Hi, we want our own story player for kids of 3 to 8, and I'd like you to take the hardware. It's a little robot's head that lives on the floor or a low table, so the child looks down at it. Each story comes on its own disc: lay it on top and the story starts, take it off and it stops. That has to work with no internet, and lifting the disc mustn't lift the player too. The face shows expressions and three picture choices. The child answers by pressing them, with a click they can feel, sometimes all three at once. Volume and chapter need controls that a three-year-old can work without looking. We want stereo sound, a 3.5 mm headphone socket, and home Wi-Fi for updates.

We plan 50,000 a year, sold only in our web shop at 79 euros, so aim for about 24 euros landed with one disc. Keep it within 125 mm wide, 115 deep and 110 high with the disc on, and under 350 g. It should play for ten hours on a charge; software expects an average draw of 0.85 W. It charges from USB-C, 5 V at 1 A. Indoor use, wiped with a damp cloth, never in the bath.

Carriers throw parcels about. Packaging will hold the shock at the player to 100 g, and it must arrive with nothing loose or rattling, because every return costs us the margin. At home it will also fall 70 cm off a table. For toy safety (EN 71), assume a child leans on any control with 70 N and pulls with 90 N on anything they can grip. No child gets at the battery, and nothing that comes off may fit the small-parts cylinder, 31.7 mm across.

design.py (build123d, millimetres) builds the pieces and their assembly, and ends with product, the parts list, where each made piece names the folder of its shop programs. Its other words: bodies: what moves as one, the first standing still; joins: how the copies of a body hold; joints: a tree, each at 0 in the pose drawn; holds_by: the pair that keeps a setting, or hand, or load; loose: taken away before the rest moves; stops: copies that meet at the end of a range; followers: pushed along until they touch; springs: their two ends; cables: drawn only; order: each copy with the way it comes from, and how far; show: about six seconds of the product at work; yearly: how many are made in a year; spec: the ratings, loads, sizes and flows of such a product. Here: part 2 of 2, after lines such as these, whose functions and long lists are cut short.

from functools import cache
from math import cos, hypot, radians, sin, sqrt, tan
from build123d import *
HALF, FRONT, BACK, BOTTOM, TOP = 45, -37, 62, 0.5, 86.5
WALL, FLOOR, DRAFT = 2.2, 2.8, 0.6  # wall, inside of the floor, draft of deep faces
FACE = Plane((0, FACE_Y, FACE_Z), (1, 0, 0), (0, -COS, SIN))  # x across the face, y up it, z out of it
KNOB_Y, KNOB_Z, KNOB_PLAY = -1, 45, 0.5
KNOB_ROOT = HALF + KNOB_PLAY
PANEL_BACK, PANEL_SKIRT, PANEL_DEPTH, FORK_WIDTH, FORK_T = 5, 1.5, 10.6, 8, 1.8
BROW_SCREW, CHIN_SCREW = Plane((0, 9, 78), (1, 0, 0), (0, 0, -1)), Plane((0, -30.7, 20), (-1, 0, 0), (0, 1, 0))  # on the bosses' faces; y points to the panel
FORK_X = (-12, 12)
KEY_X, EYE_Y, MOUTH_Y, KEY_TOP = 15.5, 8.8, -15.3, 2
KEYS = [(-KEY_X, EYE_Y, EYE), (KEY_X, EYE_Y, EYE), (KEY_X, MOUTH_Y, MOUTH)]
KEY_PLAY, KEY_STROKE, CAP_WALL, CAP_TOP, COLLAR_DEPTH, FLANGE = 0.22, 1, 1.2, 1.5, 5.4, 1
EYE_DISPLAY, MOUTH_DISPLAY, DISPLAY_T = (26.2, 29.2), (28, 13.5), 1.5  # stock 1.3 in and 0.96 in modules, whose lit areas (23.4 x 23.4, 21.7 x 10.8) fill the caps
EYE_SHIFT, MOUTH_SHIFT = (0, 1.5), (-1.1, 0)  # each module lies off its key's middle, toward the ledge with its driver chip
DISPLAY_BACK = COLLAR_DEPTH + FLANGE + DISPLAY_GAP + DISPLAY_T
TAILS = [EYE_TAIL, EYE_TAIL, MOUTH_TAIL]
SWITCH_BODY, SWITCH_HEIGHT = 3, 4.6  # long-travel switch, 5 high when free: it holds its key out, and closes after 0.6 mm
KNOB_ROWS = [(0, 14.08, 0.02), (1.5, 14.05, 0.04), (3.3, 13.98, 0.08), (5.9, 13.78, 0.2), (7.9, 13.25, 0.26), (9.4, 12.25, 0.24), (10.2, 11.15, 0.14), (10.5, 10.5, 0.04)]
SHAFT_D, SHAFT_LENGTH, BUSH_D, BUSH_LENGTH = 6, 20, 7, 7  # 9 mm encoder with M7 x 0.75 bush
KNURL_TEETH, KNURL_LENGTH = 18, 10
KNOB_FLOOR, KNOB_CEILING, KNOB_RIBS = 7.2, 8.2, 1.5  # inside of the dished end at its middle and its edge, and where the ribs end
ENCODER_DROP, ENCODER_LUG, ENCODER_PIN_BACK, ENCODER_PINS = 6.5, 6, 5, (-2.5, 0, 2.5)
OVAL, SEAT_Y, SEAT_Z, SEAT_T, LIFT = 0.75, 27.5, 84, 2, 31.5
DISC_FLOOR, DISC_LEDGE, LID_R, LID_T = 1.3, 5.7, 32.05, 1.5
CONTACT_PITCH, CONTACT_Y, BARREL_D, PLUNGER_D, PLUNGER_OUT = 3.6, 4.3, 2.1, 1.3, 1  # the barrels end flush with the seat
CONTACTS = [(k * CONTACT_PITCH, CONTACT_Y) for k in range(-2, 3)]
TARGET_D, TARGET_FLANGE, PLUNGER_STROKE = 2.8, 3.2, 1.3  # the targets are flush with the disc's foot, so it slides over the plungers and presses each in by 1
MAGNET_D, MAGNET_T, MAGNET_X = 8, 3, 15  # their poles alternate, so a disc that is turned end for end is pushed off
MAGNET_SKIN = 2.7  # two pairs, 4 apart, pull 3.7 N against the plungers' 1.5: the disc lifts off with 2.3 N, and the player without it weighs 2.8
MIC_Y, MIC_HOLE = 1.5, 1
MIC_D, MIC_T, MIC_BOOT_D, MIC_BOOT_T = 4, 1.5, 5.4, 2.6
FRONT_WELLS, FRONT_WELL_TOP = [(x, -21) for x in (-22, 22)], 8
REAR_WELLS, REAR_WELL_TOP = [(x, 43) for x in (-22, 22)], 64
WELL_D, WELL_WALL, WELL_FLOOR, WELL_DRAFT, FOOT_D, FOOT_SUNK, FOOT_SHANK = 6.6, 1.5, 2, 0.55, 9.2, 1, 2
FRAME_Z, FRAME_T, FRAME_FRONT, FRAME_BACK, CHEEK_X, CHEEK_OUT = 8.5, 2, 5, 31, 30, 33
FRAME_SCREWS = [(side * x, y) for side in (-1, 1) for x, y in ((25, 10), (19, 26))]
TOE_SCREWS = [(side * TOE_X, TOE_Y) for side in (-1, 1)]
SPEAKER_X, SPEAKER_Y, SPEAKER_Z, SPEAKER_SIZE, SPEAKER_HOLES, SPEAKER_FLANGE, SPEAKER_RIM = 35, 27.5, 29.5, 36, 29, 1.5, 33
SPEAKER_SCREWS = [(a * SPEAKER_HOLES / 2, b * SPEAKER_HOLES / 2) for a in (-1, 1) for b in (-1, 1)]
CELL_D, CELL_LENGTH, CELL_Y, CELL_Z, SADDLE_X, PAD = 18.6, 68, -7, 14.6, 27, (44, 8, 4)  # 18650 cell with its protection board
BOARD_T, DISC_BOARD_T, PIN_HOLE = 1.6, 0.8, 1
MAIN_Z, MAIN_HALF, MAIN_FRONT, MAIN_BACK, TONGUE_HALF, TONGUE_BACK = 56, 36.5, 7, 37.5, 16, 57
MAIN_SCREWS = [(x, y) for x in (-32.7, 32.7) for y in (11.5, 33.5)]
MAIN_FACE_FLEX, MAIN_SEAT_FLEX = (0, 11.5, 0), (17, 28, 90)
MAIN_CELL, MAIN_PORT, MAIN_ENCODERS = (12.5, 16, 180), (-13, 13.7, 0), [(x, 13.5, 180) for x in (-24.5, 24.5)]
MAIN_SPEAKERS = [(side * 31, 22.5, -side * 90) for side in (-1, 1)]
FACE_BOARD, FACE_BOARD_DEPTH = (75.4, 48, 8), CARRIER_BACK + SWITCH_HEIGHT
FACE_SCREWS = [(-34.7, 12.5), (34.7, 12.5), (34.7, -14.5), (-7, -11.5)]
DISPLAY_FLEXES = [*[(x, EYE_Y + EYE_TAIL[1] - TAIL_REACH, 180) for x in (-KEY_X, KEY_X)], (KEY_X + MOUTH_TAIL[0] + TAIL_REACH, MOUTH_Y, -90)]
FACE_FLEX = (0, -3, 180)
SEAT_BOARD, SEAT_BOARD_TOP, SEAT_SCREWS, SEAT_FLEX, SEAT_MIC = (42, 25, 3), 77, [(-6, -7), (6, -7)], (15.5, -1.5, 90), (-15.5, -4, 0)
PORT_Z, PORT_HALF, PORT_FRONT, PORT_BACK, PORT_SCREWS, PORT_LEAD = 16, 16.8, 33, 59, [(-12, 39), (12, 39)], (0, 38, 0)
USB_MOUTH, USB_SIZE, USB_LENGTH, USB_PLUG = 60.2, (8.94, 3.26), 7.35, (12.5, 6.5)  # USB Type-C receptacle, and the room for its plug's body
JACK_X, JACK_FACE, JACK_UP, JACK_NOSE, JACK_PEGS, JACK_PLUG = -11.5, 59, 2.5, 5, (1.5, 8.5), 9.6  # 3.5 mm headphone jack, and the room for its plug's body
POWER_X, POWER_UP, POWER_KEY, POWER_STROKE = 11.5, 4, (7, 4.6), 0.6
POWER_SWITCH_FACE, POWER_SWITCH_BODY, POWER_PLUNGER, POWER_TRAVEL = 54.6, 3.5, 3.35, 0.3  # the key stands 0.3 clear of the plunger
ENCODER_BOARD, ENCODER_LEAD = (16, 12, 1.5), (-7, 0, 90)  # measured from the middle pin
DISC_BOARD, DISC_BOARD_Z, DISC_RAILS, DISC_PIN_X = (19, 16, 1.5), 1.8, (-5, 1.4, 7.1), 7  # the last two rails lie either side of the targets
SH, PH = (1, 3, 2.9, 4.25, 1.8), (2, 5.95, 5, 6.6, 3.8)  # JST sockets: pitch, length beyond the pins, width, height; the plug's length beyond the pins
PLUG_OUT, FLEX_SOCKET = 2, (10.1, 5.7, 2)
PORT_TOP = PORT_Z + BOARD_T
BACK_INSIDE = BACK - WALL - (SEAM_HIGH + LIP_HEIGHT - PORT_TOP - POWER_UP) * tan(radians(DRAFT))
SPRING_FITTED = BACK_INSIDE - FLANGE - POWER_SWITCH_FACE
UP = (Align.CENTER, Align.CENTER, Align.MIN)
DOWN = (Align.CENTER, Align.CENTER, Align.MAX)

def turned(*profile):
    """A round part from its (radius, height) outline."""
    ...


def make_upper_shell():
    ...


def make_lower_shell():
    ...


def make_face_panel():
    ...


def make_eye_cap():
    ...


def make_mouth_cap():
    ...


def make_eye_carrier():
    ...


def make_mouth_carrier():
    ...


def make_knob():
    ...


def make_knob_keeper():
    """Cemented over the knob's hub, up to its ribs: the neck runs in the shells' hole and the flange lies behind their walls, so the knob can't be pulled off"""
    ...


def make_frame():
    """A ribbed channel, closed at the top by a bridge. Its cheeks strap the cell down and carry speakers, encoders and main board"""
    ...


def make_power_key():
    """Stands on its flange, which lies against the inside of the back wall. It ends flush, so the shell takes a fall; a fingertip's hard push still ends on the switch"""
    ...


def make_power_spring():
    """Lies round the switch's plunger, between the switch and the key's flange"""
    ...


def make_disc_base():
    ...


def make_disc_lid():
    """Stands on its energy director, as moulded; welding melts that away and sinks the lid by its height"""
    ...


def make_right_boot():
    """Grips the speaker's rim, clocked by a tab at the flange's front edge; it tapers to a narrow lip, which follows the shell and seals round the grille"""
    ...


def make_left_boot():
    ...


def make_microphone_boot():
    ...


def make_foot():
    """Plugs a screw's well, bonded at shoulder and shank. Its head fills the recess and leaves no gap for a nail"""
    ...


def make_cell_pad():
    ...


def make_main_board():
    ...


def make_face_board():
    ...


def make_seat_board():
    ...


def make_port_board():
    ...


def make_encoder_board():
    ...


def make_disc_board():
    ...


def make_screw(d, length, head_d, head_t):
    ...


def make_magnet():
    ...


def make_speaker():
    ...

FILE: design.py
def make_cell():
    """18650 with its protection board under the sleeve."""
    with BuildPart() as cell:
        Cylinder(CELL_D / 2, CELL_LENGTH)
        fillet(cell.edges().filter_by(GeomType.CIRCLE), 0.8)
    return cell.part


def make_encoder():
    with BuildPart() as encoder:
        with Locations((0, -ENCODER_DROP)):
            Box(9.7, 11.35, 7.05, align=(Align.CENTER, Align.MIN, Align.MAX))
        Cylinder(BUSH_D / 2, BUSH_LENGTH, align=UP)
        with Locations((0, -ENCODER_LUG)):
            Box(2, 0.8, 0.8, align=UP)
        with Locations([Location((x, -ENCODER_DROP, -ENCODER_PIN_BACK), (90, 0, 0)) for x in ENCODER_PINS]):
            Cylinder(0.45, 3.5, align=UP)
        Cylinder(SHAFT_D / 2 + 0.03, BUSH_LENGTH, align=UP, mode=Mode.SUBTRACT)
    return encoder.part


def make_encoder_shaft():
    """A neck, and a solid knurl that the knob is pressed on: a slit would weaken the neck."""
    neck, radius = SHAFT_LENGTH - KNURL_LENGTH, SHAFT_D / 2
    with BuildPart() as shaft:
        add(turned((0, 0), (radius, 0), (radius, BUSH_LENGTH + 0.5), (2, BUSH_LENGTH + 1.5), (2, neck - 0.8), (radius, neck), (radius, SHAFT_LENGTH - 1), (radius - 1, SHAFT_LENGTH), (0, SHAFT_LENGTH)))
        with BuildSketch(Plane.XY.offset(neck - 0.8)):
            with PolarLocations(radius + 0.1, KNURL_TEETH):
                RegularPolygon(0.5, 4)
        extrude(amount=KNURL_LENGTH + 1, mode=Mode.SUBTRACT)
    return shaft.part


def make_encoder_washer():
    with BuildPart() as washer:
        with BuildSketch():
            Circle(5.5)
            Circle(3.6, mode=Mode.SUBTRACT)
            with PolarLocations(3.6, 10):
                Rectangle(1.8, 1, mode=Mode.SUBTRACT)
        extrude(amount=0.5)
    return washer.part


def make_encoder_nut():
    with BuildPart() as nut:
        with BuildSketch():
            RegularPolygon(5, 6, major_radius=False, rotation=30)
            Circle(BUSH_D / 2, mode=Mode.SUBTRACT)
        extrude(amount=2)
    return nut.part


def make_display(size):
    with BuildPart() as display:
        Box(*size, DISPLAY_T, align=UP)
    return display.part


def make_switch(height, bore, side=False):
    """The body of a 6 x 6 tactile switch, its face at z = 0; the side-acting one stands on a foot."""
    with BuildPart() as switch:
        Box(6, 6, height, align=DOWN)
        if side:
            with Locations((0, -POWER_UP)):
                Box(7.5, POWER_UP, 6.8, align=(Align.CENTER, Align.MIN, Align.MAX))
        Cylinder(1.8, bore, align=DOWN, mode=Mode.SUBTRACT)
    return switch.part


def make_switch_plunger(out, inside):
    return turned((0, -inside), (1.75, -inside), (1.75, out), (0, out))


def make_contact_barrel():
    top = SEAT_Z - SEAT_BOARD_TOP
    bore = PLUNGER_D / 2 + 0.03
    return turned((0, -2.4), (0.45, -2.4), (0.45, 0), (1.4, 0), (1.4, 0.6), (BARREL_D / 2, 0.6), (BARREL_D / 2, top - 0.15), (BARREL_D / 2 - 0.15, top), (bore, top), (bore, top - 2.05 - PLUNGER_STROKE), (0, top - 2.05 - PLUNGER_STROKE))


def make_contact_plunger():
    with BuildPart() as plunger:
        Cylinder(PLUNGER_D / 2, 2 + PLUNGER_OUT, align=DOWN)
        fillet(plunger.edges().group_by(Axis.Z)[-1], 0.55)
    return plunger.part


def make_contact_target():
    return turned((0, 0), (TARGET_D / 2, 0), (TARGET_D / 2, DISC_FLOOR), (TARGET_FLANGE / 2, DISC_FLOOR), (TARGET_FLANGE / 2, DISC_BOARD_Z), (0.45, DISC_BOARD_Z), (0.45, DISC_BOARD_Z + 1.5), (0, DISC_BOARD_Z + 1.5))


def make_microphone():
    return turned((0, 0), (MIC_D / 2, 0), (MIC_D / 2, MIC_T), (0, MIC_T))


def make_usb_socket():
    """USB Type-C receptacle, its mouth 8.34 x 2.56 at z = 0."""
    with BuildPart() as socket:
        with BuildSketch():
            SlotOverall(*USB_SIZE)
        extrude(amount=-USB_LENGTH)
        with BuildSketch():
            SlotOverall(8.34, 2.56)
        extrude(amount=-6.2, mode=Mode.SUBTRACT)
        with Locations((0, 0, -1.5)):
            Box(6.7, 0.7, 4.8, align=DOWN)
    return socket.part


def make_jack():
    """3.5 mm headphone jack, the front of its body at z = 0."""
    with BuildPart() as jack:
        Box(5.8, 2 * JACK_UP, 12, align=DOWN)
        Cylinder(JACK_NOSE / 2, 2, align=UP)
        with Locations((0, 0, 2)):
            Cylinder(1.8, 13.5, align=DOWN, mode=Mode.SUBTRACT)
    return jack.part


def keyed(kind, ways, grow=0.0):
    """The section of a JST plug, with its key."""
    with BuildSketch() as outline:
        Rectangle((ways - 1) * kind[0] + kind[4] + grow, kind[2] - 1.4 + grow)
        with Locations((0, kind[2] / 2 - 0.7)):
            Rectangle(1, 0.7)
    return outline.sketch


def make_socket(kind, ways):
    with BuildPart() as socket:
        Box((ways - 1) * kind[0] + kind[1], kind[2], kind[3], align=UP)
        extrude(Plane.XY.offset(1) * keyed(kind, ways), kind[3], mode=Mode.SUBTRACT)
    return socket.part


def make_plug(kind, ways):
    with BuildPart() as plug:
        extrude(Plane.XY.offset(1) * keyed(kind, ways, 0.04), kind[3] - 1)
        with Locations((0, 0, kind[3])):
            Box((ways - 1) * kind[0] + kind[4] + 1.2, kind[2] - 0.4, PLUG_OUT, align=UP)
    return plug.part


def make_flex_socket():
    """12 ways at 0.5 mm; its mouth faces -y."""
    with BuildPart() as socket:
        Box(*FLEX_SOCKET, align=UP)
        with Locations((0, -FLEX_SOCKET[1] / 2, FLEX_SOCKET[2] / 2)):
            Box(6.6, 2, 0.4, mode=Mode.SUBTRACT)
    return socket.part


def over(board_place, spot):
    """The place of a part that stands on a board."""
    return board_place * Location((*spot[:2], BOARD_T), (0, 0, spot[2] if len(spot) > 2 else 0))


def under(board_place, spot):
    """The place of a part that hangs under a board."""
    return board_place * Location((*spot[:2], 0), (0, 0, spot[2] if len(spot) > 2 else 0)) * Rot(0, 180, 0)


# Places
ON_FACE = FACE.location
SIDES = [Location((0, KNOB_Y, KNOB_Z), (0, 0, turn)) for turn in (180, 0)]  # left, right; x points outward
OUTWARD = Plane((0, 0, 0), (0, 1, 0), (1, 0, 0)).location
ENCODERS = [side * Pos(CHEEK_X) * OUTWARD for side in SIDES]
ENCODER_BOARDS = [side * Pos(CHEEK_X - ENCODER_PIN_BACK, 0, -ENCODER_DROP - BOARD_T) for side in SIDES]
SPEAKERS = [Location((0, SPEAKER_Y, SPEAKER_Z), (0, 0, turn)) * Pos(SPEAKER_X) * OUTWARD for turn in (180, 0)]
BOOTS = [Location((0, SPEAKER_Y, SPEAKER_Z), (0, turn, 0)) * Pos(SPEAKER_X + SPEAKER_FLANGE) * OUTWARD for turn in (180, 0)]
KEY_PLACES = [ON_FACE * Pos(x, y) for x, y, _ in KEYS]
REARWARD = Plane((0, 0, 0), (-1, 0, 0), (0, 1, 0)).location
AT_MAIN, AT_PORT, AT_SEAT = Pos(0, 0, MAIN_Z), Pos(0, 0, PORT_Z), Pos(0, SEAT_Y, SEAT_BOARD_TOP - BOARD_T)
AT_FACE, AT_DISC = ON_FACE * Pos(0, 0, -FACE_BOARD_DEPTH - BOARD_T), Pos(0, SEAT_Y, SEAT_Z + LIFT)
AT_POWER, AT_MIC = Pos(POWER_X, POWER_SWITCH_FACE, PORT_TOP + POWER_UP) * REARWARD, Pos(0, MIC_Y, TOP - WALL)
ENCODER_LEADS = [*(under(place, ENCODER_LEAD) for place in ENCODER_BOARDS), *(over(AT_MAIN, spot) for spot in MAIN_ENCODERS)]
PORT_LEADS, SPEAKER_LEADS = [over(AT_PORT, PORT_LEAD), over(AT_MAIN, MAIN_PORT)], [over(AT_MAIN, spot) for spot in MAIN_SPEAKERS]
CELL_LEAD, MIC_LEAD = over(AT_MAIN, MAIN_CELL), under(AT_SEAT, SEAT_MIC)
FLEXES = [*(under(AT_FACE, spot) for spot in DISPLAY_FLEXES), under(AT_FACE, FACE_FLEX), over(AT_MAIN, MAIN_FACE_FLEX), under(AT_SEAT, SEAT_FLEX), over(AT_MAIN, MAIN_SEAT_FLEX)]
SCREWS = {"face board": [under(AT_FACE, spot) for spot in FACE_SCREWS],
          "brow": [BROW_SCREW.location * Pos(x, 0, FORK_T) for x in FORK_X],
          "chin": [CHIN_SCREW.location * Pos(x, 0, FORK_T) for x in FORK_X],
          "seat board": [under(AT_SEAT, spot) for spot in SEAT_SCREWS],
          "left speaker": [SPEAKERS[0] * Pos(*spot, SPEAKER_FLANGE) for spot in SPEAKER_SCREWS],
          "right speaker": [SPEAKERS[1] * Pos(*spot, SPEAKER_FLANGE) for spot in SPEAKER_SCREWS],
          "port board": [over(AT_PORT, spot) for spot in PORT_SCREWS],
          "frame": [Pos(*spot, FRAME_Z + FRAME_T) for spot in FRAME_SCREWS + TOE_SCREWS],
          "main board": [over(AT_MAIN, spot) for spot in MAIN_SCREWS]}
CASE_SCREWS = [Location((*spot, top - WELL_FLOOR), (180, 0, 0)) for wells, top in ((FRONT_WELLS, FRONT_WELL_TOP), (REAR_WELLS, REAR_WELL_TOP)) for spot in wells]

if __name__ == "__main__":
    knob, keeper, eye_cap, eye_carrier, eye_display = make_knob(), make_knob_keeper(), make_eye_cap(), make_eye_carrier(), make_display(EYE_DISPLAY)
    encoder, shaft, washer, nut, encoder_board = make_encoder(), make_encoder_shaft(), make_encoder_washer(), make_encoder_nut(), make_encoder_board()
    speaker, foot, magnet, flex_socket = make_speaker(), make_foot(), make_magnet(), make_flex_socket()
    switch, switch_plunger = make_switch(SWITCH_BODY, SWITCH_BODY - 0.5), make_switch_plunger(SWITCH_HEIGHT - SWITCH_BODY, SWITCH_BODY - 0.5)
    barrel, plunger, target = make_contact_barrel(), make_contact_plunger(), make_contact_target()
    screw, case_screw = make_screw(2.2, 6.5, 4.2, 1.83), make_screw(2.6, 8, 4.9, 2.16)
    assembly = Compound(children=[
        Location() * make_lower_shell(),  # Lower shell-1
        Location() * make_upper_shell(),  # Upper shell-1
        Location() * make_frame(),  # Frame-1
        ON_FACE * make_face_panel(),  # Face panel-1
        *[place * eye_cap for place in KEY_PLACES[:2]],  # Eye cap
        *[place * eye_carrier for place in KEY_PLACES[:2]],  # Eye carrier
        *[place * Pos(*EYE_SHIFT, -DISPLAY_BACK) * eye_display for place in KEY_PLACES[:2]],  # Eye display
        KEY_PLACES[2] * make_mouth_cap(),  # Mouth cap-1
        KEY_PLACES[2] * make_mouth_carrier(),  # Mouth carrier-1
        KEY_PLACES[2] * Pos(*MOUTH_SHIFT, -DISPLAY_BACK) * make_display(MOUTH_DISPLAY),  # Mouth display-1
        AT_FACE * make_face_board(),  # Face board-1
        *[place * Pos(0, 0, SWITCH_BODY - FACE_BOARD_DEPTH) * switch for place in KEY_PLACES],  # Key switch
        *[place * Pos(0, 0, SWITCH_BODY - FACE_BOARD_DEPTH) * switch_plunger for place in KEY_PLACES],  # Key switch plunger
        *[side * Pos(KNOB_ROOT) * OUTWARD * knob for side in SIDES],  # Knob
        *[side * Pos(KNOB_ROOT) * OUTWARD * keeper for side in SIDES],  # Knob keeper
        *[place * encoder for place in ENCODERS],  # Encoder
        *[place * shaft for place in ENCODERS],  # Encoder shaft
        *[place * Pos(0, 0, CHEEK_OUT - CHEEK_X) * washer for place in ENCODERS],  # Encoder washer
        *[place * Pos(0, 0, CHEEK_OUT - CHEEK_X + 0.5) * nut for place in ENCODERS],  # Encoder nut
        *[place * encoder_board for place in ENCODER_BOARDS],  # Encoder board
        *[place * speaker for place in SPEAKERS],  # Speaker
        BOOTS[0] * make_left_boot(),  # Left boot-1
        BOOTS[1] * make_right_boot(),  # Right boot-1
        Location((0, CELL_Y, CELL_Z), (0, 90, 0)) * make_cell(),  # Cell-1
        Location((0, CELL_Y, FLOOR)) * make_cell_pad(),  # Cell pad-1
        AT_MAIN * make_main_board(),  # Main board-1
        AT_PORT * make_port_board(),  # Port board-1
        Pos(0, USB_MOUTH, PORT_TOP + USB_SIZE[1] / 2) * REARWARD * make_usb_socket(),  # USB socket-1
        Pos(JACK_X, JACK_FACE, PORT_TOP + JACK_UP) * REARWARD * make_jack(),  # Headphone jack-1
        AT_POWER * make_switch(POWER_SWITCH_BODY, 1 + POWER_TRAVEL, side=True),  # Power switch-1
        AT_POWER * make_switch_plunger(POWER_PLUNGER, 1),  # Power switch plunger-1
        AT_POWER * make_power_spring(),  # Power spring-1
        AT_POWER * Pos(0, 0, BACK_INSIDE - POWER_SWITCH_FACE) * make_power_key(),  # Power key-1
        AT_SEAT * make_seat_board(),  # Seat board-1
        *[over(AT_SEAT, spot) * barrel for spot in CONTACTS],  # Contact barrel
        *[Pos(x, SEAT_Y + y, SEAT_Z + PLUNGER_OUT) * plunger for x, y in CONTACTS],  # Contact plunger
        *[Pos(x, SEAT_Y, SEAT_Z - MAGNET_SKIN - MAGNET_T) * magnet for x in (-MAGNET_X, MAGNET_X)],  # Seat magnet
        AT_MIC * make_microphone_boot(),  # Microphone boot-1
        AT_MIC * Pos(0, 0, -MIC_BOOT_T) * make_microphone(),  # Microphone-1
        AT_DISC * make_disc_base(),  # Disc base-1
        AT_DISC * make_disc_lid(),  # Disc lid-1
        AT_DISC * Pos(0, 0, DISC_BOARD_Z) * make_disc_board(),  # Disc board-1
        *[AT_DISC * Pos(*spot) * target for spot in CONTACTS],  # Contact target
        *[AT_DISC * Pos(x, 0, DISC_FLOOR) * magnet for x in (-MAGNET_X, MAGNET_X)],  # Disc magnet
        *[place * flex_socket for place in FLEXES],  # Flex socket
        *[place * make_socket(SH, 4) for place in ENCODER_LEADS],  # Encoder socket
        *[place * make_plug(SH, 4) for place in ENCODER_LEADS],  # Encoder plug
        *[place * make_socket(SH, 9) for place in PORT_LEADS],  # Port socket
        *[place * make_plug(SH, 9) for place in PORT_LEADS],  # Port plug
        *[place * make_socket(PH, 2) for place in SPEAKER_LEADS],  # Speaker socket
        *[place * make_plug(PH, 2) for place in SPEAKER_LEADS],  # Speaker plug
        CELL_LEAD * make_socket(PH, 3),  # Cell socket-1
        CELL_LEAD * make_plug(PH, 3),  # Cell plug-1
        MIC_LEAD * make_socket(SH, 2),  # Microphone socket-1
        MIC_LEAD * make_plug(SH, 2),  # Microphone plug-1
        *[place * screw for places in SCREWS.values() for place in places],  # Screw
        *[place * case_screw for place in CASE_SCREWS],  # Case screw
        *[Pos(*spot) * foot for spot in FRONT_WELLS + REAR_WELLS],  # Foot
    ])


def copies(piece, *numbers):
    return [f"{piece}-{n}" for n in numbers]


def screws(group):
    """The names of the screws that hold one thing."""
    first = sum(len(places) for places in list(SCREWS.values())[: list(SCREWS).index(group)])
    return copies("Screw", *range(first + 1, first + len(SCREWS[group]) + 1))


def made(folder, material, finish):
    return {"folder": folder, "material": material, "finish": finish}


def bought(name, material, finish, grams, **more):
    return {"bought": name, "material": material, "finish": finish, "grams": grams, **more}


def put(names, way, travel):
    return {"put": names if isinstance(names, list) else [names], "from": list(way), "travel": travel}


def point(place, at, way, across=(1, 0, 0)):
    """A point on a lead's way, its heading, and the direction in which its cores lie side by side; all in the coordinates of a part."""
    start = (place * Pos(*at)).position
    heading, side = [(place * Pos(*(Vector(at) + Vector(v)))).position - start for v in (way, across)]
    return start, heading, side


def via(at, way, across=(1, 0, 0)):
    return point(Location(), at, way, across)


def vias(across, *stations):
    return [via(at, way, across) for at, way in stations]


def plug_end(place, kind, leaves=False):
    return point(place, (0, 0, kind[3] + PLUG_OUT), (0, 0, 1 if leaves else -1))


def flex_end(place, leaves=False):
    return point(place, (0, -FLEX_SOCKET[1] / 2 + 0.8, FLEX_SOCKET[2] / 2), (0, -1 if leaves else 1, 0))


def lead(d, pitch, colours, points, moves_with="body"):
    """The cores of one lead side by side, from pin 1 on. Its first two points may move with a key."""
    return [{"d": d, "finish": f"{colour} plastic", "through": [[moves_with if k < 2 else "body", list(at + side * pitch * (n - (len(colours) - 1) / 2)), list(heading)]
                                                                for k, (at, heading, side) in enumerate(points)]} for n, colour in enumerate(colours)]


def flex(colour, points, moves_with="body"):
    """A flat flex, 12 ways at 0.5 mm, drawn by its two edges and its middle"""
    return lead(0.3, 2.75, [colour] * 3, [(at, heading, side if sum(side) > 0 else -side) for at, heading, side in points], moves_with)


def display_tail(place, tail, socket):
    """From a display's back, straight through carrier and board, and round to its socket."""
    inward, back = -Vector(*tail).normalized(), FACE_BOARD_DEPTH + BOARD_T
    stations = [(0, DISPLAY_BACK, BELOW), (0, back + 1, BELOW), (3, back + 4.5, inward), (7, back + 2.6, inward + Vector(0, 0, 1))]
    return [*(point(place, Vector(*tail, -depth) + inward * run, heading, ALONG_Y if tail[0] else ALONG_X) for run, depth, heading in stations), flex_end(socket)]


def through_notch(place, kind, across):
    """Up through the main board's front edge, and over into a plug on its top."""
    end = plug_end(place, kind)
    x, y, z = end[0]
    return [*vias(across, ((x, NOTCH_Y, MAIN_Z - 4), ABOVE), ((x, NOTCH_Y, z), ABOVE), ((x, (NOTCH_Y + y) / 2, z + (y - NOTCH_Y) / 2), ALONG_Y)), end]


NOTCH_Y = MAIN_FRONT + 1.2
SPEAKER_WAY = [(16.5, SPEAKER_Y, 21, 0, 1), (18, 24, 42, 0.2, 1), *[(x, MAIN_SPEAKERS[1][1], z, dx, dz) for x, z, dx, dz in (
    (27, 53, 1, 0), (34.5, 53, 1, 0), (38.3, 57, 0, 1), (38.3, 66.3, 0, 1), (34.6, 70, -1, 0))]]  # x, y, z and heading: over the cheek and round the board's side
WHITE, YELLOW = "#f3f2ee plastic", "#f4cf3f plastic"
OUT, IN, ABOVE, BELOW = FACE.z_dir, -FACE.z_dir, (0, 0, 1), (0, 0, -1)
ALONG_X, ALONG_Y, AGAINST_X, AGAINST_Y = (1, 0, 0), (0, 1, 0), (-1, 0, 0), (0, -1, 0)
FIVE = range(1, len(CONTACTS) + 1)
KEY_PARTS = {"left eye": ("Eye cap-1", "Eye carrier-1", "Eye display-1"), "right eye": ("Eye cap-2", "Eye carrier-2", "Eye display-2"), "mouth": ("Mouth cap-1", "Mouth carrier-1", "Mouth display-1")}
EAR_SIDES = (("left", 1, -1), ("right", 2, 1))
ENCODER_NAME = "9 mm incremental encoder, 15 pulses, 30 detents, solid knurled 6 x 20 shaft without slit, 5 V 10 mA"
SWITCH_NAME, POWER_NAME = "long-travel tactile switch 6 x 6 x 5, rubber stem, 1.6 N, 12 V 20 mA", "side-acting tactile switch 6 x 6, 1.6 N, 12 V 50 mA"
CONTACT_NAME = "spring-loaded contact (pogo pin) 2.1 x 8, 0.3 N, 1 A"
LEADS = ("Encoder", "Port", "Speaker", "Cell", "Microphone")
LEAD_BOARDS = {"Encoder": ["Encoder board-1", "Encoder board-2", "Main board-1", "Main board-1"], "Port": ["Port board-1", "Main board-1"],
               "Speaker": ["Main board-1", "Main board-1"], "Cell": ["Main board-1"], "Microphone": ["Seat board-1"]}
FLEX_BOARDS = ["Face board-1"] * 4 + ["Main board-1", "Seat board-1", "Main board-1"]

product = {
    "name": "Story box",
    "yearly": 50000,
    "pieces": {
        "Lower shell": made("lower_shell", "ABS", YELLOW),
        "Upper shell": made("upper_shell", "ABS", WHITE),
        "Frame": made("frame", "ABS", "dark grey plastic"),
        "Face panel": made("face_panel", "ABS", YELLOW),
        "Eye cap": made("eye_cap", "PC", "#161616 translucent plastic"),  # smoked, so that only the lit display shows through
        "Mouth cap": made("mouth_cap", "PC", "#fb8070 translucent plastic"),  # coral
        "Eye carrier": made("eye_carrier", "PC", "black plastic"),
        "Mouth carrier": made("mouth_carrier", "PC", "black plastic"),
        "Knob": made("knob", "ABS", YELLOW),
        "Knob keeper": made("knob_keeper", "ABS", "dark grey plastic"),
        "Power key": made("power_key", "ABS", YELLOW),
        "Power spring": made("power_spring", "stainless steel 304", "stainless steel"),
        "Disc base": made("disc_base", "ABS", WHITE),
        "Disc lid": made("disc_lid", "ABS", "#f9c637 plastic"),
        "Left boot": made("left_boot", "silicone", "black rubber"),
        "Right boot": made("right_boot", "silicone", "black rubber"),
        "Microphone boot": made("microphone_boot", "silicone", "black rubber"),
        "Foot": made("foot", "rubber NBR", "#f4cf3f rubber"),
        "Cell pad": made("cell_pad", "foam", "black rubber"),
        **{f"{name} board": made(f"{name.lower()}_board", "FR4", "green plastic") for name in ("Main", "Face", "Seat", "Port", "Encoder", "Disc")},
        "Eye display": bought("TFT display 1.3 in, 240 x 240, ST7789, SPI, 3.3 V 0.08 W, with 12-way flex", "glass", "black plastic", 2.3),
        "Mouth display": bought("TFT display 0.96 in, 160 x 80, ST7735, SPI, 3.3 V 0.05 W, with 12-way flex", "glass", "black plastic", 1.1),
        "Key switch": bought(SWITCH_NAME, "PA6", "black plastic", 0.25),
        "Key switch plunger": bought(SWITCH_NAME, "silicone", "grey rubber", 0.04),
        "Power switch": bought(POWER_NAME, "PA6", "black plastic", 0.4),
        "Power switch plunger": bought(POWER_NAME, "PA6", "black plastic", 0.04),
        "Encoder": bought(ENCODER_NAME, "zinc", "zinc", 3, threads=[{"male": True, "d": BUSH_D, "pitch": 0.75, "from": [0, 0, 0], "to": [0, 0, BUSH_LENGTH]}]),
        "Encoder shaft": bought(ENCODER_NAME, "aluminium 6061-T6", "aluminium", 1.4),
        "Encoder washer": bought("toothed lock washer 7.2 x 11 x 0.5", "steel", "zinc steel", 0.2),
        "Encoder nut": bought("panel nut M7 x 0.75", "steel", "zinc steel", 0.7, threads=[{"male": False, "d": BUSH_D, "pitch": 0.75, "from": [0, 0, 0], "to": [0, 0, 2]}]),
        "Speaker": bought("speaker 36 mm, 4 ohm 3 W, with lead", "steel", "blackened steel", 22),
        "Cell": bought("lithium-ion cell 18650, 3.7 V 2600 mAh, with protection circuit, thermistor and lead", "steel", "#2a63c8 plastic", 48),
        "Microphone": bought("electret microphone 4 x 1.5, 2 V, with lead", "aluminium 5052-H32", "aluminium", 0.1),
        "USB socket": bought("USB-C receptacle, 6 contacts, 5 V 3 A", "stainless steel 304", "stainless steel", 0.6),
        "Headphone jack": bought("3.5 mm four-pole headphone jack", "PA6", "black plastic", 0.6),
        "Contact barrel": bought(CONTACT_NAME, "brass C360", "gold", 0.19),
        "Contact plunger": bought(CONTACT_NAME, "brass C360", "gold", 0.03),
        "Contact target": bought("gold-plated target pin 2.8 for spring contacts", "brass C360", "gold", 0.11),
        "Seat magnet": {"bought": "MAGNET 8x3"},
        "Disc magnet": {"bought": "MAGNET 8x3"},
        "Flex socket": bought("flat flex connector, 12 ways at 0.5 mm", "PA6", "#e6dcc0 plastic", 0.2),
        **{f"{name} {part}": bought(f"JST {series} connector {part}, {ways} ways, {amps} A", "PA6", "white plastic", grams)
           for name, series, ways, amps, grams in zip(LEADS, ("SH", "SH", "PH", "PH", "SH"), (4, 9, 2, 3, 2), (1, 1, 2, 2, 1), (0.1, 0.2, 0.3, 0.4, 0.1)) for part in ("socket", "plug")},
        "Screw": {"bought": "TAPPING 2.2x6.5"},
        "Case screw": {"bought": "TAPPING 2.6x8"},
    },
    "bodies": {
        "body": ["Lower shell-1"],
        **{f"{side} knob": [f"Knob-{n}", f"Knob keeper-{n}", f"Encoder shaft-{n}"] for side, n, _ in EAR_SIDES},
        **{key: [*parts, f"Key switch plunger-{n}"] for n, (key, parts) in enumerate(KEY_PARTS.items(), 1)},
        "power key": ["Power key-1"],
        "power switch": ["Power switch plunger-1"],
        "disc": ["Disc base-1", "Disc lid-1", "Disc board-1", *copies("Contact target", *FIVE), *copies("Disc magnet", 1, 2)],
        **{f"contact {n}": [f"Contact plunger-{n}"] for n in FIVE},
    },
    "joins": [
        *[[f"Knob-{n}", f"Encoder shaft-{n}", "press"] for n in (1, 2)],
        *[[f"Knob keeper-{n}", f"Knob-{n}", "glue"] for n in (1, 2)],  # solvent cement, ABS to ABS, in shear over 190 mm2
        *[[f"Encoder-{n}", f"Encoder board-{n}", "solder"] for n in (1, 2)],
        *[[cap, carrier, "glue"] for cap, carrier, _ in KEY_PARTS.values()],  # light-cured, all round the rim, which keeps dust off the display; finger and switch both press the joint shut
        *[[display, carrier, "glue"] for _, carrier, display in KEY_PARTS.values()],  # double-sided tape, whose thickness counts with the display
        *[[f"Key switch-{n}", "Face board-1", "solder"] for n in (1, 2, 3)],
        *[[part, "Port board-1", "solder"] for part in ("USB socket-1", "Headphone jack-1", "Power switch-1")],
        *[[f"Contact barrel-{n}", "Seat board-1", "solder"] for n in FIVE],
        *[[f"Contact target-{n}", "Disc board-1", "solder"] for n in FIVE],
        *[[f"Flex socket-{n}", host, "solder"] for n, host in enumerate(FLEX_BOARDS, 1)],
        *[[f"{name} socket-{n}", host, "solder"] for name in LEADS for n, host in enumerate(LEAD_BOARDS[name], 1)],
        *[[f"{name} plug-{n}", f"{name} socket-{n}", "press"] for name in LEADS for n, _ in enumerate(LEAD_BOARDS[name], 1)],  # keyed plugs with friction locks, to be pulled again
        *[[f"Seat magnet-{n}", "Upper shell-1", "glue"] for n in (1, 2)],
        *[[part, "Disc base-1", "glue"] for part in ("Disc magnet-1", "Disc magnet-2", "Disc board-1")],  # epoxy
        *[[f"{side.title()} boot-1", f"Speaker-{n}", "press"] for side, n, _ in EAR_SIDES],  # stretched over the rim
        *[[f"Foot-{n}", "Lower shell-1", "glue"] for n in (1, 2, 3, 4)],  # cyanoacrylate, over 65 mm2
        ["Microphone-1", "Microphone boot-1", "press"],
        ["Microphone boot-1", "Upper shell-1", "press"],
        ["Cell pad-1", "Lower shell-1", "glue"],  # self-adhesive foam
        ["Disc lid-1", "Disc base-1", "weld"],  # ultrasonic, all round
    ],
    "joints": [
        *[{"name": f"{side} knob", "type": "hinge", "on": "body", "moves": f"{side} knob", "at": [way * CHEEK_OUT, KNOB_Y, KNOB_Z], "axis": [way, 0, 0],
           "holds_by": [f"Encoder-{n}", f"Encoder shaft-{n}"]} for side, n, way in EAR_SIDES],
        *[{"name": key, "type": "slide", "on": "body", "moves": key, "at": list((place * Pos(0, 0, -COLLAR_DEPTH)).position), "axis": list(IN), "range": [0, KEY_STROKE]}
          for key, place in zip(KEY_PARTS, KEY_PLACES)],
        {"name": "power key", "type": "slide", "on": "body", "moves": "power key", "at": [POWER_X, BACK_INSIDE, PORT_TOP + POWER_UP], "axis": [0, -1, 0], "range": [0, POWER_STROKE]},
        {"name": "power switch", "type": "slide", "on": "body", "moves": "power switch", "at": list(AT_POWER.position), "axis": [0, -1, 0], "range": [0, POWER_TRAVEL]},
        {"name": "disc", "type": "slide", "on": "body", "moves": "disc", "at": [0, SEAT_Y, SEAT_Z], "axis": [0, 0, 1], "range": [-LIFT, 0], "loose": True, "holds_by": "hand"},
        *[{"name": f"contact {n}", "type": "slide", "on": "body", "moves": f"contact {n}", "at": [x, SEAT_Y + y, SEAT_Z], "axis": [0, 0, 1], "range": [-PLUNGER_STROKE, 0]}
          for n, (x, y) in enumerate(CONTACTS, 1)],
    ],
    "followers": [
        {"joint": "power switch", "between": ["Power switch plunger-1", "Power key-1"], "toward": -1},
        *[{"joint": f"contact {n}", "between": [f"Contact plunger-{n}", f"Contact target-{n}"], "toward": 1} for n in FIVE],  # each by the spring in its barrel
    ],
    "springs": [{"copy": "Power spring-1", "from": ["body", list(AT_POWER.position)], "to": ["power key", list((AT_POWER * Pos(0, 0, SPRING_FITTED)).position)]}],
    "stops": [
        *[{"joint": key, "at": 0, "between": [cap, "Face panel-1"]} for key, (cap, _, _) in KEY_PARTS.items()],
        *[{"joint": key, "at": KEY_STROKE, "between": [carrier, "Face board-1"]} for key, (_, carrier, _) in KEY_PARTS.items()],
        {"joint": "power key", "at": 0, "between": ["Power key-1", "Lower shell-1"]},
        {"joint": "disc", "at": -LIFT, "between": ["Disc base-1", "Upper shell-1"]},
    ],

    # Rails: VBUS, 5 V 1 A, from the USB socket through a 1.5 A resettable fuse and the port lead (two cores a pole) to the charger on the main board.
    #        The charger takes 1 A at most: the player comes first, the cell gets what is left (to 0.6 A), and it helps out in loud passages.
    #        VBAT, 3.7 V 2 A, from the cell through its lead (with the thermistor's core) to the charger.
    #        VSYS, 3.7 to 4.4 V 1.5 A, from the charger through the power latch, which the power key sets, to the step-down converter and the
    #        class-D amplifier, which drives each speaker through a two-core lead.
    #        3V3, 0.6 A, from the 2 A step-down converter to radio module, storage and audio converter; through the face flex to the three displays and
    #        their keys; through the seat flex to the microphone's own 2.8 V regulator and, by a load switch that limits at 0.13 A, to the disc's contacts.
    #        Each encoder has a four-core lead to two inputs.
    #        The headphones return to the main board by a core of their own in the port lead, which carries no charging current.
    # Each display's flex passes through the face board and loops to a socket on its open back; the loop takes up the key's stroke.
    # All leads are plugged into the top of the main board once that is screwed down, the cell's last.
    # The head's two flexes are latched with the head 70 up; they are creased beforehand, and fold as drawn when it comes down.
    "cables": [
        *[core for key, place, tail, socket in zip(KEY_PARTS, KEY_PLACES, TAILS, FLEXES) for core in flex("#c87a1e", display_tail(place, tail, socket), key)],
        *flex("white", [flex_end(FLEXES[3], True), *vias(ALONG_X, ((0, -4.2, 48.6), ALONG_Y), ((0, -1.5, 45), BELOW), ((0, -1.5, 33), BELOW), ((0, 3, 28), ALONG_Y), ((0, 17, 28), ALONG_Y),
                                                         ((0, 21, 32), ABOVE), ((0, 17, 36), AGAINST_Y), ((0, 8, 36), AGAINST_Y), ((0, 3, 41), ABOVE), ((0, 3, 55), ABOVE)), flex_end(FLEXES[4])]),
        *flex("white", [flex_end(FLEXES[5], True), *vias(ALONG_Y, ((24, 26, 74.4), ALONG_X), ((26.2, 26, 72.2), BELOW), ((24, 26, 70), AGAINST_X), ((-6, 27, 70), AGAINST_X), ((-8.5, 27, 67.5), BELOW),
                                                         ((-6, 27, 65), ALONG_X), ((22.5, 28, 65), ALONG_X), ((25.7, 28, 61.8), BELOW)), flex_end(FLEXES[6])]),
        *lead(0.6, SH[0], ["red", "black"], [point(AT_MIC, (0, 0, -MIC_BOOT_T), BELOW, AGAINST_X),
                                             *vias(AGAINST_X, ((0, 4.5, 78.7), (0, 1, -0.3)), ((-5, 13, 70), (-0.5, 0.5, -1)), ((-12, 19.5, 64.5), (-0.3, 1, 0))), plug_end(MIC_LEAD, SH)]),
        *[core for _, n, way in EAR_SIDES for core in lead(0.7, SH[0], ["red", "yellow", "white", "black"], [
            plug_end(ENCODER_LEADS[n - 1], SH, True), *vias(AGAINST_X, ((way * 19, 4, 25.5), ALONG_Y), ((way * 21, NOTCH_Y, 31), ABOVE)), *through_notch(ENCODER_LEADS[n + 1], SH, AGAINST_X)])],
        *[core for _, n, way in EAR_SIDES for core in lead(1.1, PH[0], ["red", "black"], [
            point(SPEAKERS[n - 1], (0, -13, -11), BELOW, AGAINST_X),
            *vias((0, -way, 0), *[((way * x, y, z), (way * dx, 0, dz)) for x, y, z, dx, dz in SPEAKER_WAY]), plug_end(SPEAKER_LEADS[n - 1], PH)])],
        *lead(0.7, SH[0], ["brown", "red", "red", "black", "black", "white", "yellow", "green", "blue"], [
            plug_end(PORT_LEADS[0], SH, True), *vias(ALONG_X, ((-3, 35, 36), (-0.3, -0.6, 1)), ((-9, 24, 44), (-0.3, -1, 0.1)), ((MAIN_PORT[0], 13, 45), AGAINST_Y)), *through_notch(PORT_LEADS[1], SH, ALONG_X)]),
        *lead(1.3, PH[0], ["red", "white", "black"], [*vias(AGAINST_X, ((MAIN_CELL[0] - 3, CELL_Y, CELL_Z + CELL_D / 2), ABOVE), ((MAIN_CELL[0] - 3, 1, 31), (0, 1, 0.6)), ((MAIN_CELL[0] - 2, NOTCH_Y, 41), ABOVE)),
                                                      *through_notch(CELL_LEAD, PH, AGAINST_X)]),
    ],
    "order": [
        *[{"group": key, "steps": [{"put": [carrier]}, put(display, OUT, 5), put(cap, OUT, 10)]} for key, (cap, carrier, display) in KEY_PARTS.items()],
        {"group": "face board", "steps": [{"put": ["Face board-1"]}, *[put([f"Key switch-{n}", f"Key switch plunger-{n}"], OUT, 5) for n in (1, 2, 3)],
                                          put(copies("Flex socket", 1, 2, 3, 4), IN, 5)]},
        {"group": "face", "steps": [{"put": ["Face panel-1"]}, *[put(f"@{key}", IN, 15) for key in KEY_PARTS], put("@face board", IN, 10), put(screws("face board"), IN, 10)]},
        {"group": "seat board", "steps": [{"put": ["Seat board-1"]}, *[put([f"Contact barrel-{n}", f"Contact plunger-{n}"], ABOVE, 5) for n in FIVE],
                                          put(["Flex socket-6", "Microphone socket-1"], BELOW, 5)]},
        {"group": "microphone", "steps": [{"put": ["Microphone boot-1"]}, put("Microphone-1", BELOW, 5)]},
        {"group": "head", "steps": [{"put": ["Upper shell-1"]}, put(copies("Seat magnet", 1, 2), BELOW, 80), put("@microphone", BELOW, 80), put("@face", IN, 80), put(screws("brow"), BELOW, 80),
                                    put(screws("chin"), ALONG_Y, 100), put("@seat board", BELOW, 80), put(screws("seat board"), BELOW, 80), put("Microphone plug-1", BELOW, 70)]},
        *[{"group": f"{side} encoder", "steps": [{"put": [f"Encoder board-{n}"]}, put([f"Encoder-{n}", f"Encoder shaft-{n}"], ABOVE, 6),
                                                 put(f"Encoder socket-{n}", BELOW, 5), put(f"Encoder plug-{n}", BELOW, 8)]} for side, n, _ in EAR_SIDES],
        *[{"group": f"{side} ear", "steps": [{"put": [f"Knob-{n}"]}, put(f"Knob keeper-{n}", (-way, 0, 0), 10)]} for side, n, way in EAR_SIDES],
        {"group": "chassis", "steps": [{"put": ["Frame-1"]}, *[step for side, n, way in EAR_SIDES for step in (
            {"put": [f"@{side} encoder"], "path": [[-way * 22, 0, 0], [0, 0, 35]]}, put(f"Encoder washer-{n}", (way, 0, 0), 20), put(f"Encoder nut-{n}", (way, 0, 0), 20),
            put(f"Speaker-{n}", (way, 0, 0), 20), put(screws(f"{side} speaker"), (way, 0, 0), 12), put(f"{side.title()} boot-1", (way, 0, 0), 16), put(f"@{side} ear", (way, 0, 0), 15))]]},
        {"group": "ports", "steps": [{"put": ["Port board-1"]}, put(["USB socket-1", "Headphone jack-1", "Port socket-1"], ABOVE, 5), put(["Power switch-1", "Power switch plunger-1"], ABOVE, 5),
                                     put("Power spring-1", ALONG_Y, 6)]},
        {"group": "main board", "steps": [{"put": ["Main board-1"]},
                                          put([*copies("Flex socket", 5, 7), *copies("Encoder socket", 3, 4), "Port socket-2", *copies("Speaker socket", 1, 2), "Cell socket-1"], ABOVE, 5)]},
        {"group": "disc board", "steps": [{"put": ["Disc board-1"]}, put(copies("Contact target", *FIVE), BELOW, 5)]},
        {"group": "disc", "steps": [{"put": ["Disc base-1"]}, put("@disc board", ABOVE, 10), put(copies("Disc magnet", 1, 2), ABOVE, 10), put("Disc lid-1", ABOVE, 10)]},
        {"put": ["Lower shell-1"]},
        {"put": ["Power key-1"], "path": [[0, -6, 0], [0, 0, 60]]},
        {"put": ["@ports"], "path": [[0, -3.5, 0], [0, 0, 60]]},
        put(screws("port board"), ABOVE, 65),
        put("Cell pad-1", ABOVE, 70),
        put("Cell-1", ABOVE, 70),
        put("@chassis", ABOVE, 70),
        put(screws("frame"), ABOVE, 70),
        put("Port plug-1", ABOVE, 60),
        put("@main board", ABOVE, 30),
        put(screws("main board"), ABOVE, 25),
        put([*copies("Encoder plug", 3, 4), "Port plug-2", *copies("Speaker plug", 1, 2)], ABOVE, 15),
        put("Cell plug-1", ABOVE, 15),
        put("@head", ABOVE, 70),
        put(copies("Case screw", 1, 2, 3, 4), BELOW, 75),
        put(copies("Foot", 1, 2, 3, 4), BELOW, 8),
        put("@disc", ABOVE, 10),
    ],
    "show": [
        {"move": {"power key": POWER_STROKE}, "seconds": 0.2},
        {"move": {"power key": 0}, "seconds": 0.2},
        {"light": True, "seconds": 0.3},
        {"move": {"disc": -LIFT}, "seconds": 1.1},
        {"move": {"left knob": 240, "right knob": -240}, "seconds": 1.6},
        {"move": {"left eye": KEY_STROKE}, "seconds": 0.3},
        {"move": {"left eye": 0, "right eye": KEY_STROKE}, "seconds": 0.4},
        {"move": {"right eye": 0, "mouth": KEY_STROKE}, "seconds": 0.4},
        {"move": {"mouth": 0}, "seconds": 0.3},
        {"move": {"disc": 0}, "seconds": 1.1},
    ],
    "spec": {
        "size": [2 * (KNOB_ROOT + KNOB_ROWS[-1][0]), None, None],
        "grams": 300,
        "volts": 5,
        "watts": 0.85,
        "run_hours": 10,
        "loads": [  # a child leans on a key or a knob with 70 N, and the toy tension test pulls a knob with 90
            *[{"on": cap, "newtons": 70, "way": list(IN), "at": list((place * Pos(0, 0, -KEY_TOP)).position)} for (cap, _, _), place in zip(KEY_PARTS.values(), KEY_PLACES)],
            *[{"on": f"Knob-{n}", "newtons": 70, "way": list(BELOW), "at": [way * (CHEEK_X + SHAFT_LENGTH), KNOB_Y, KNOB_Z + KNOB_ROWS[2][1]]} for _, n, way in EAR_SIDES],
            *[{"on": f"Knob-{n}", "newtons": 90, "way": [way, 0, 0], "at": [way * (KNOB_ROOT + KNOB_FLOOR), KNOB_Y, KNOB_Z]} for _, n, way in EAR_SIDES],
        ],
    },
}
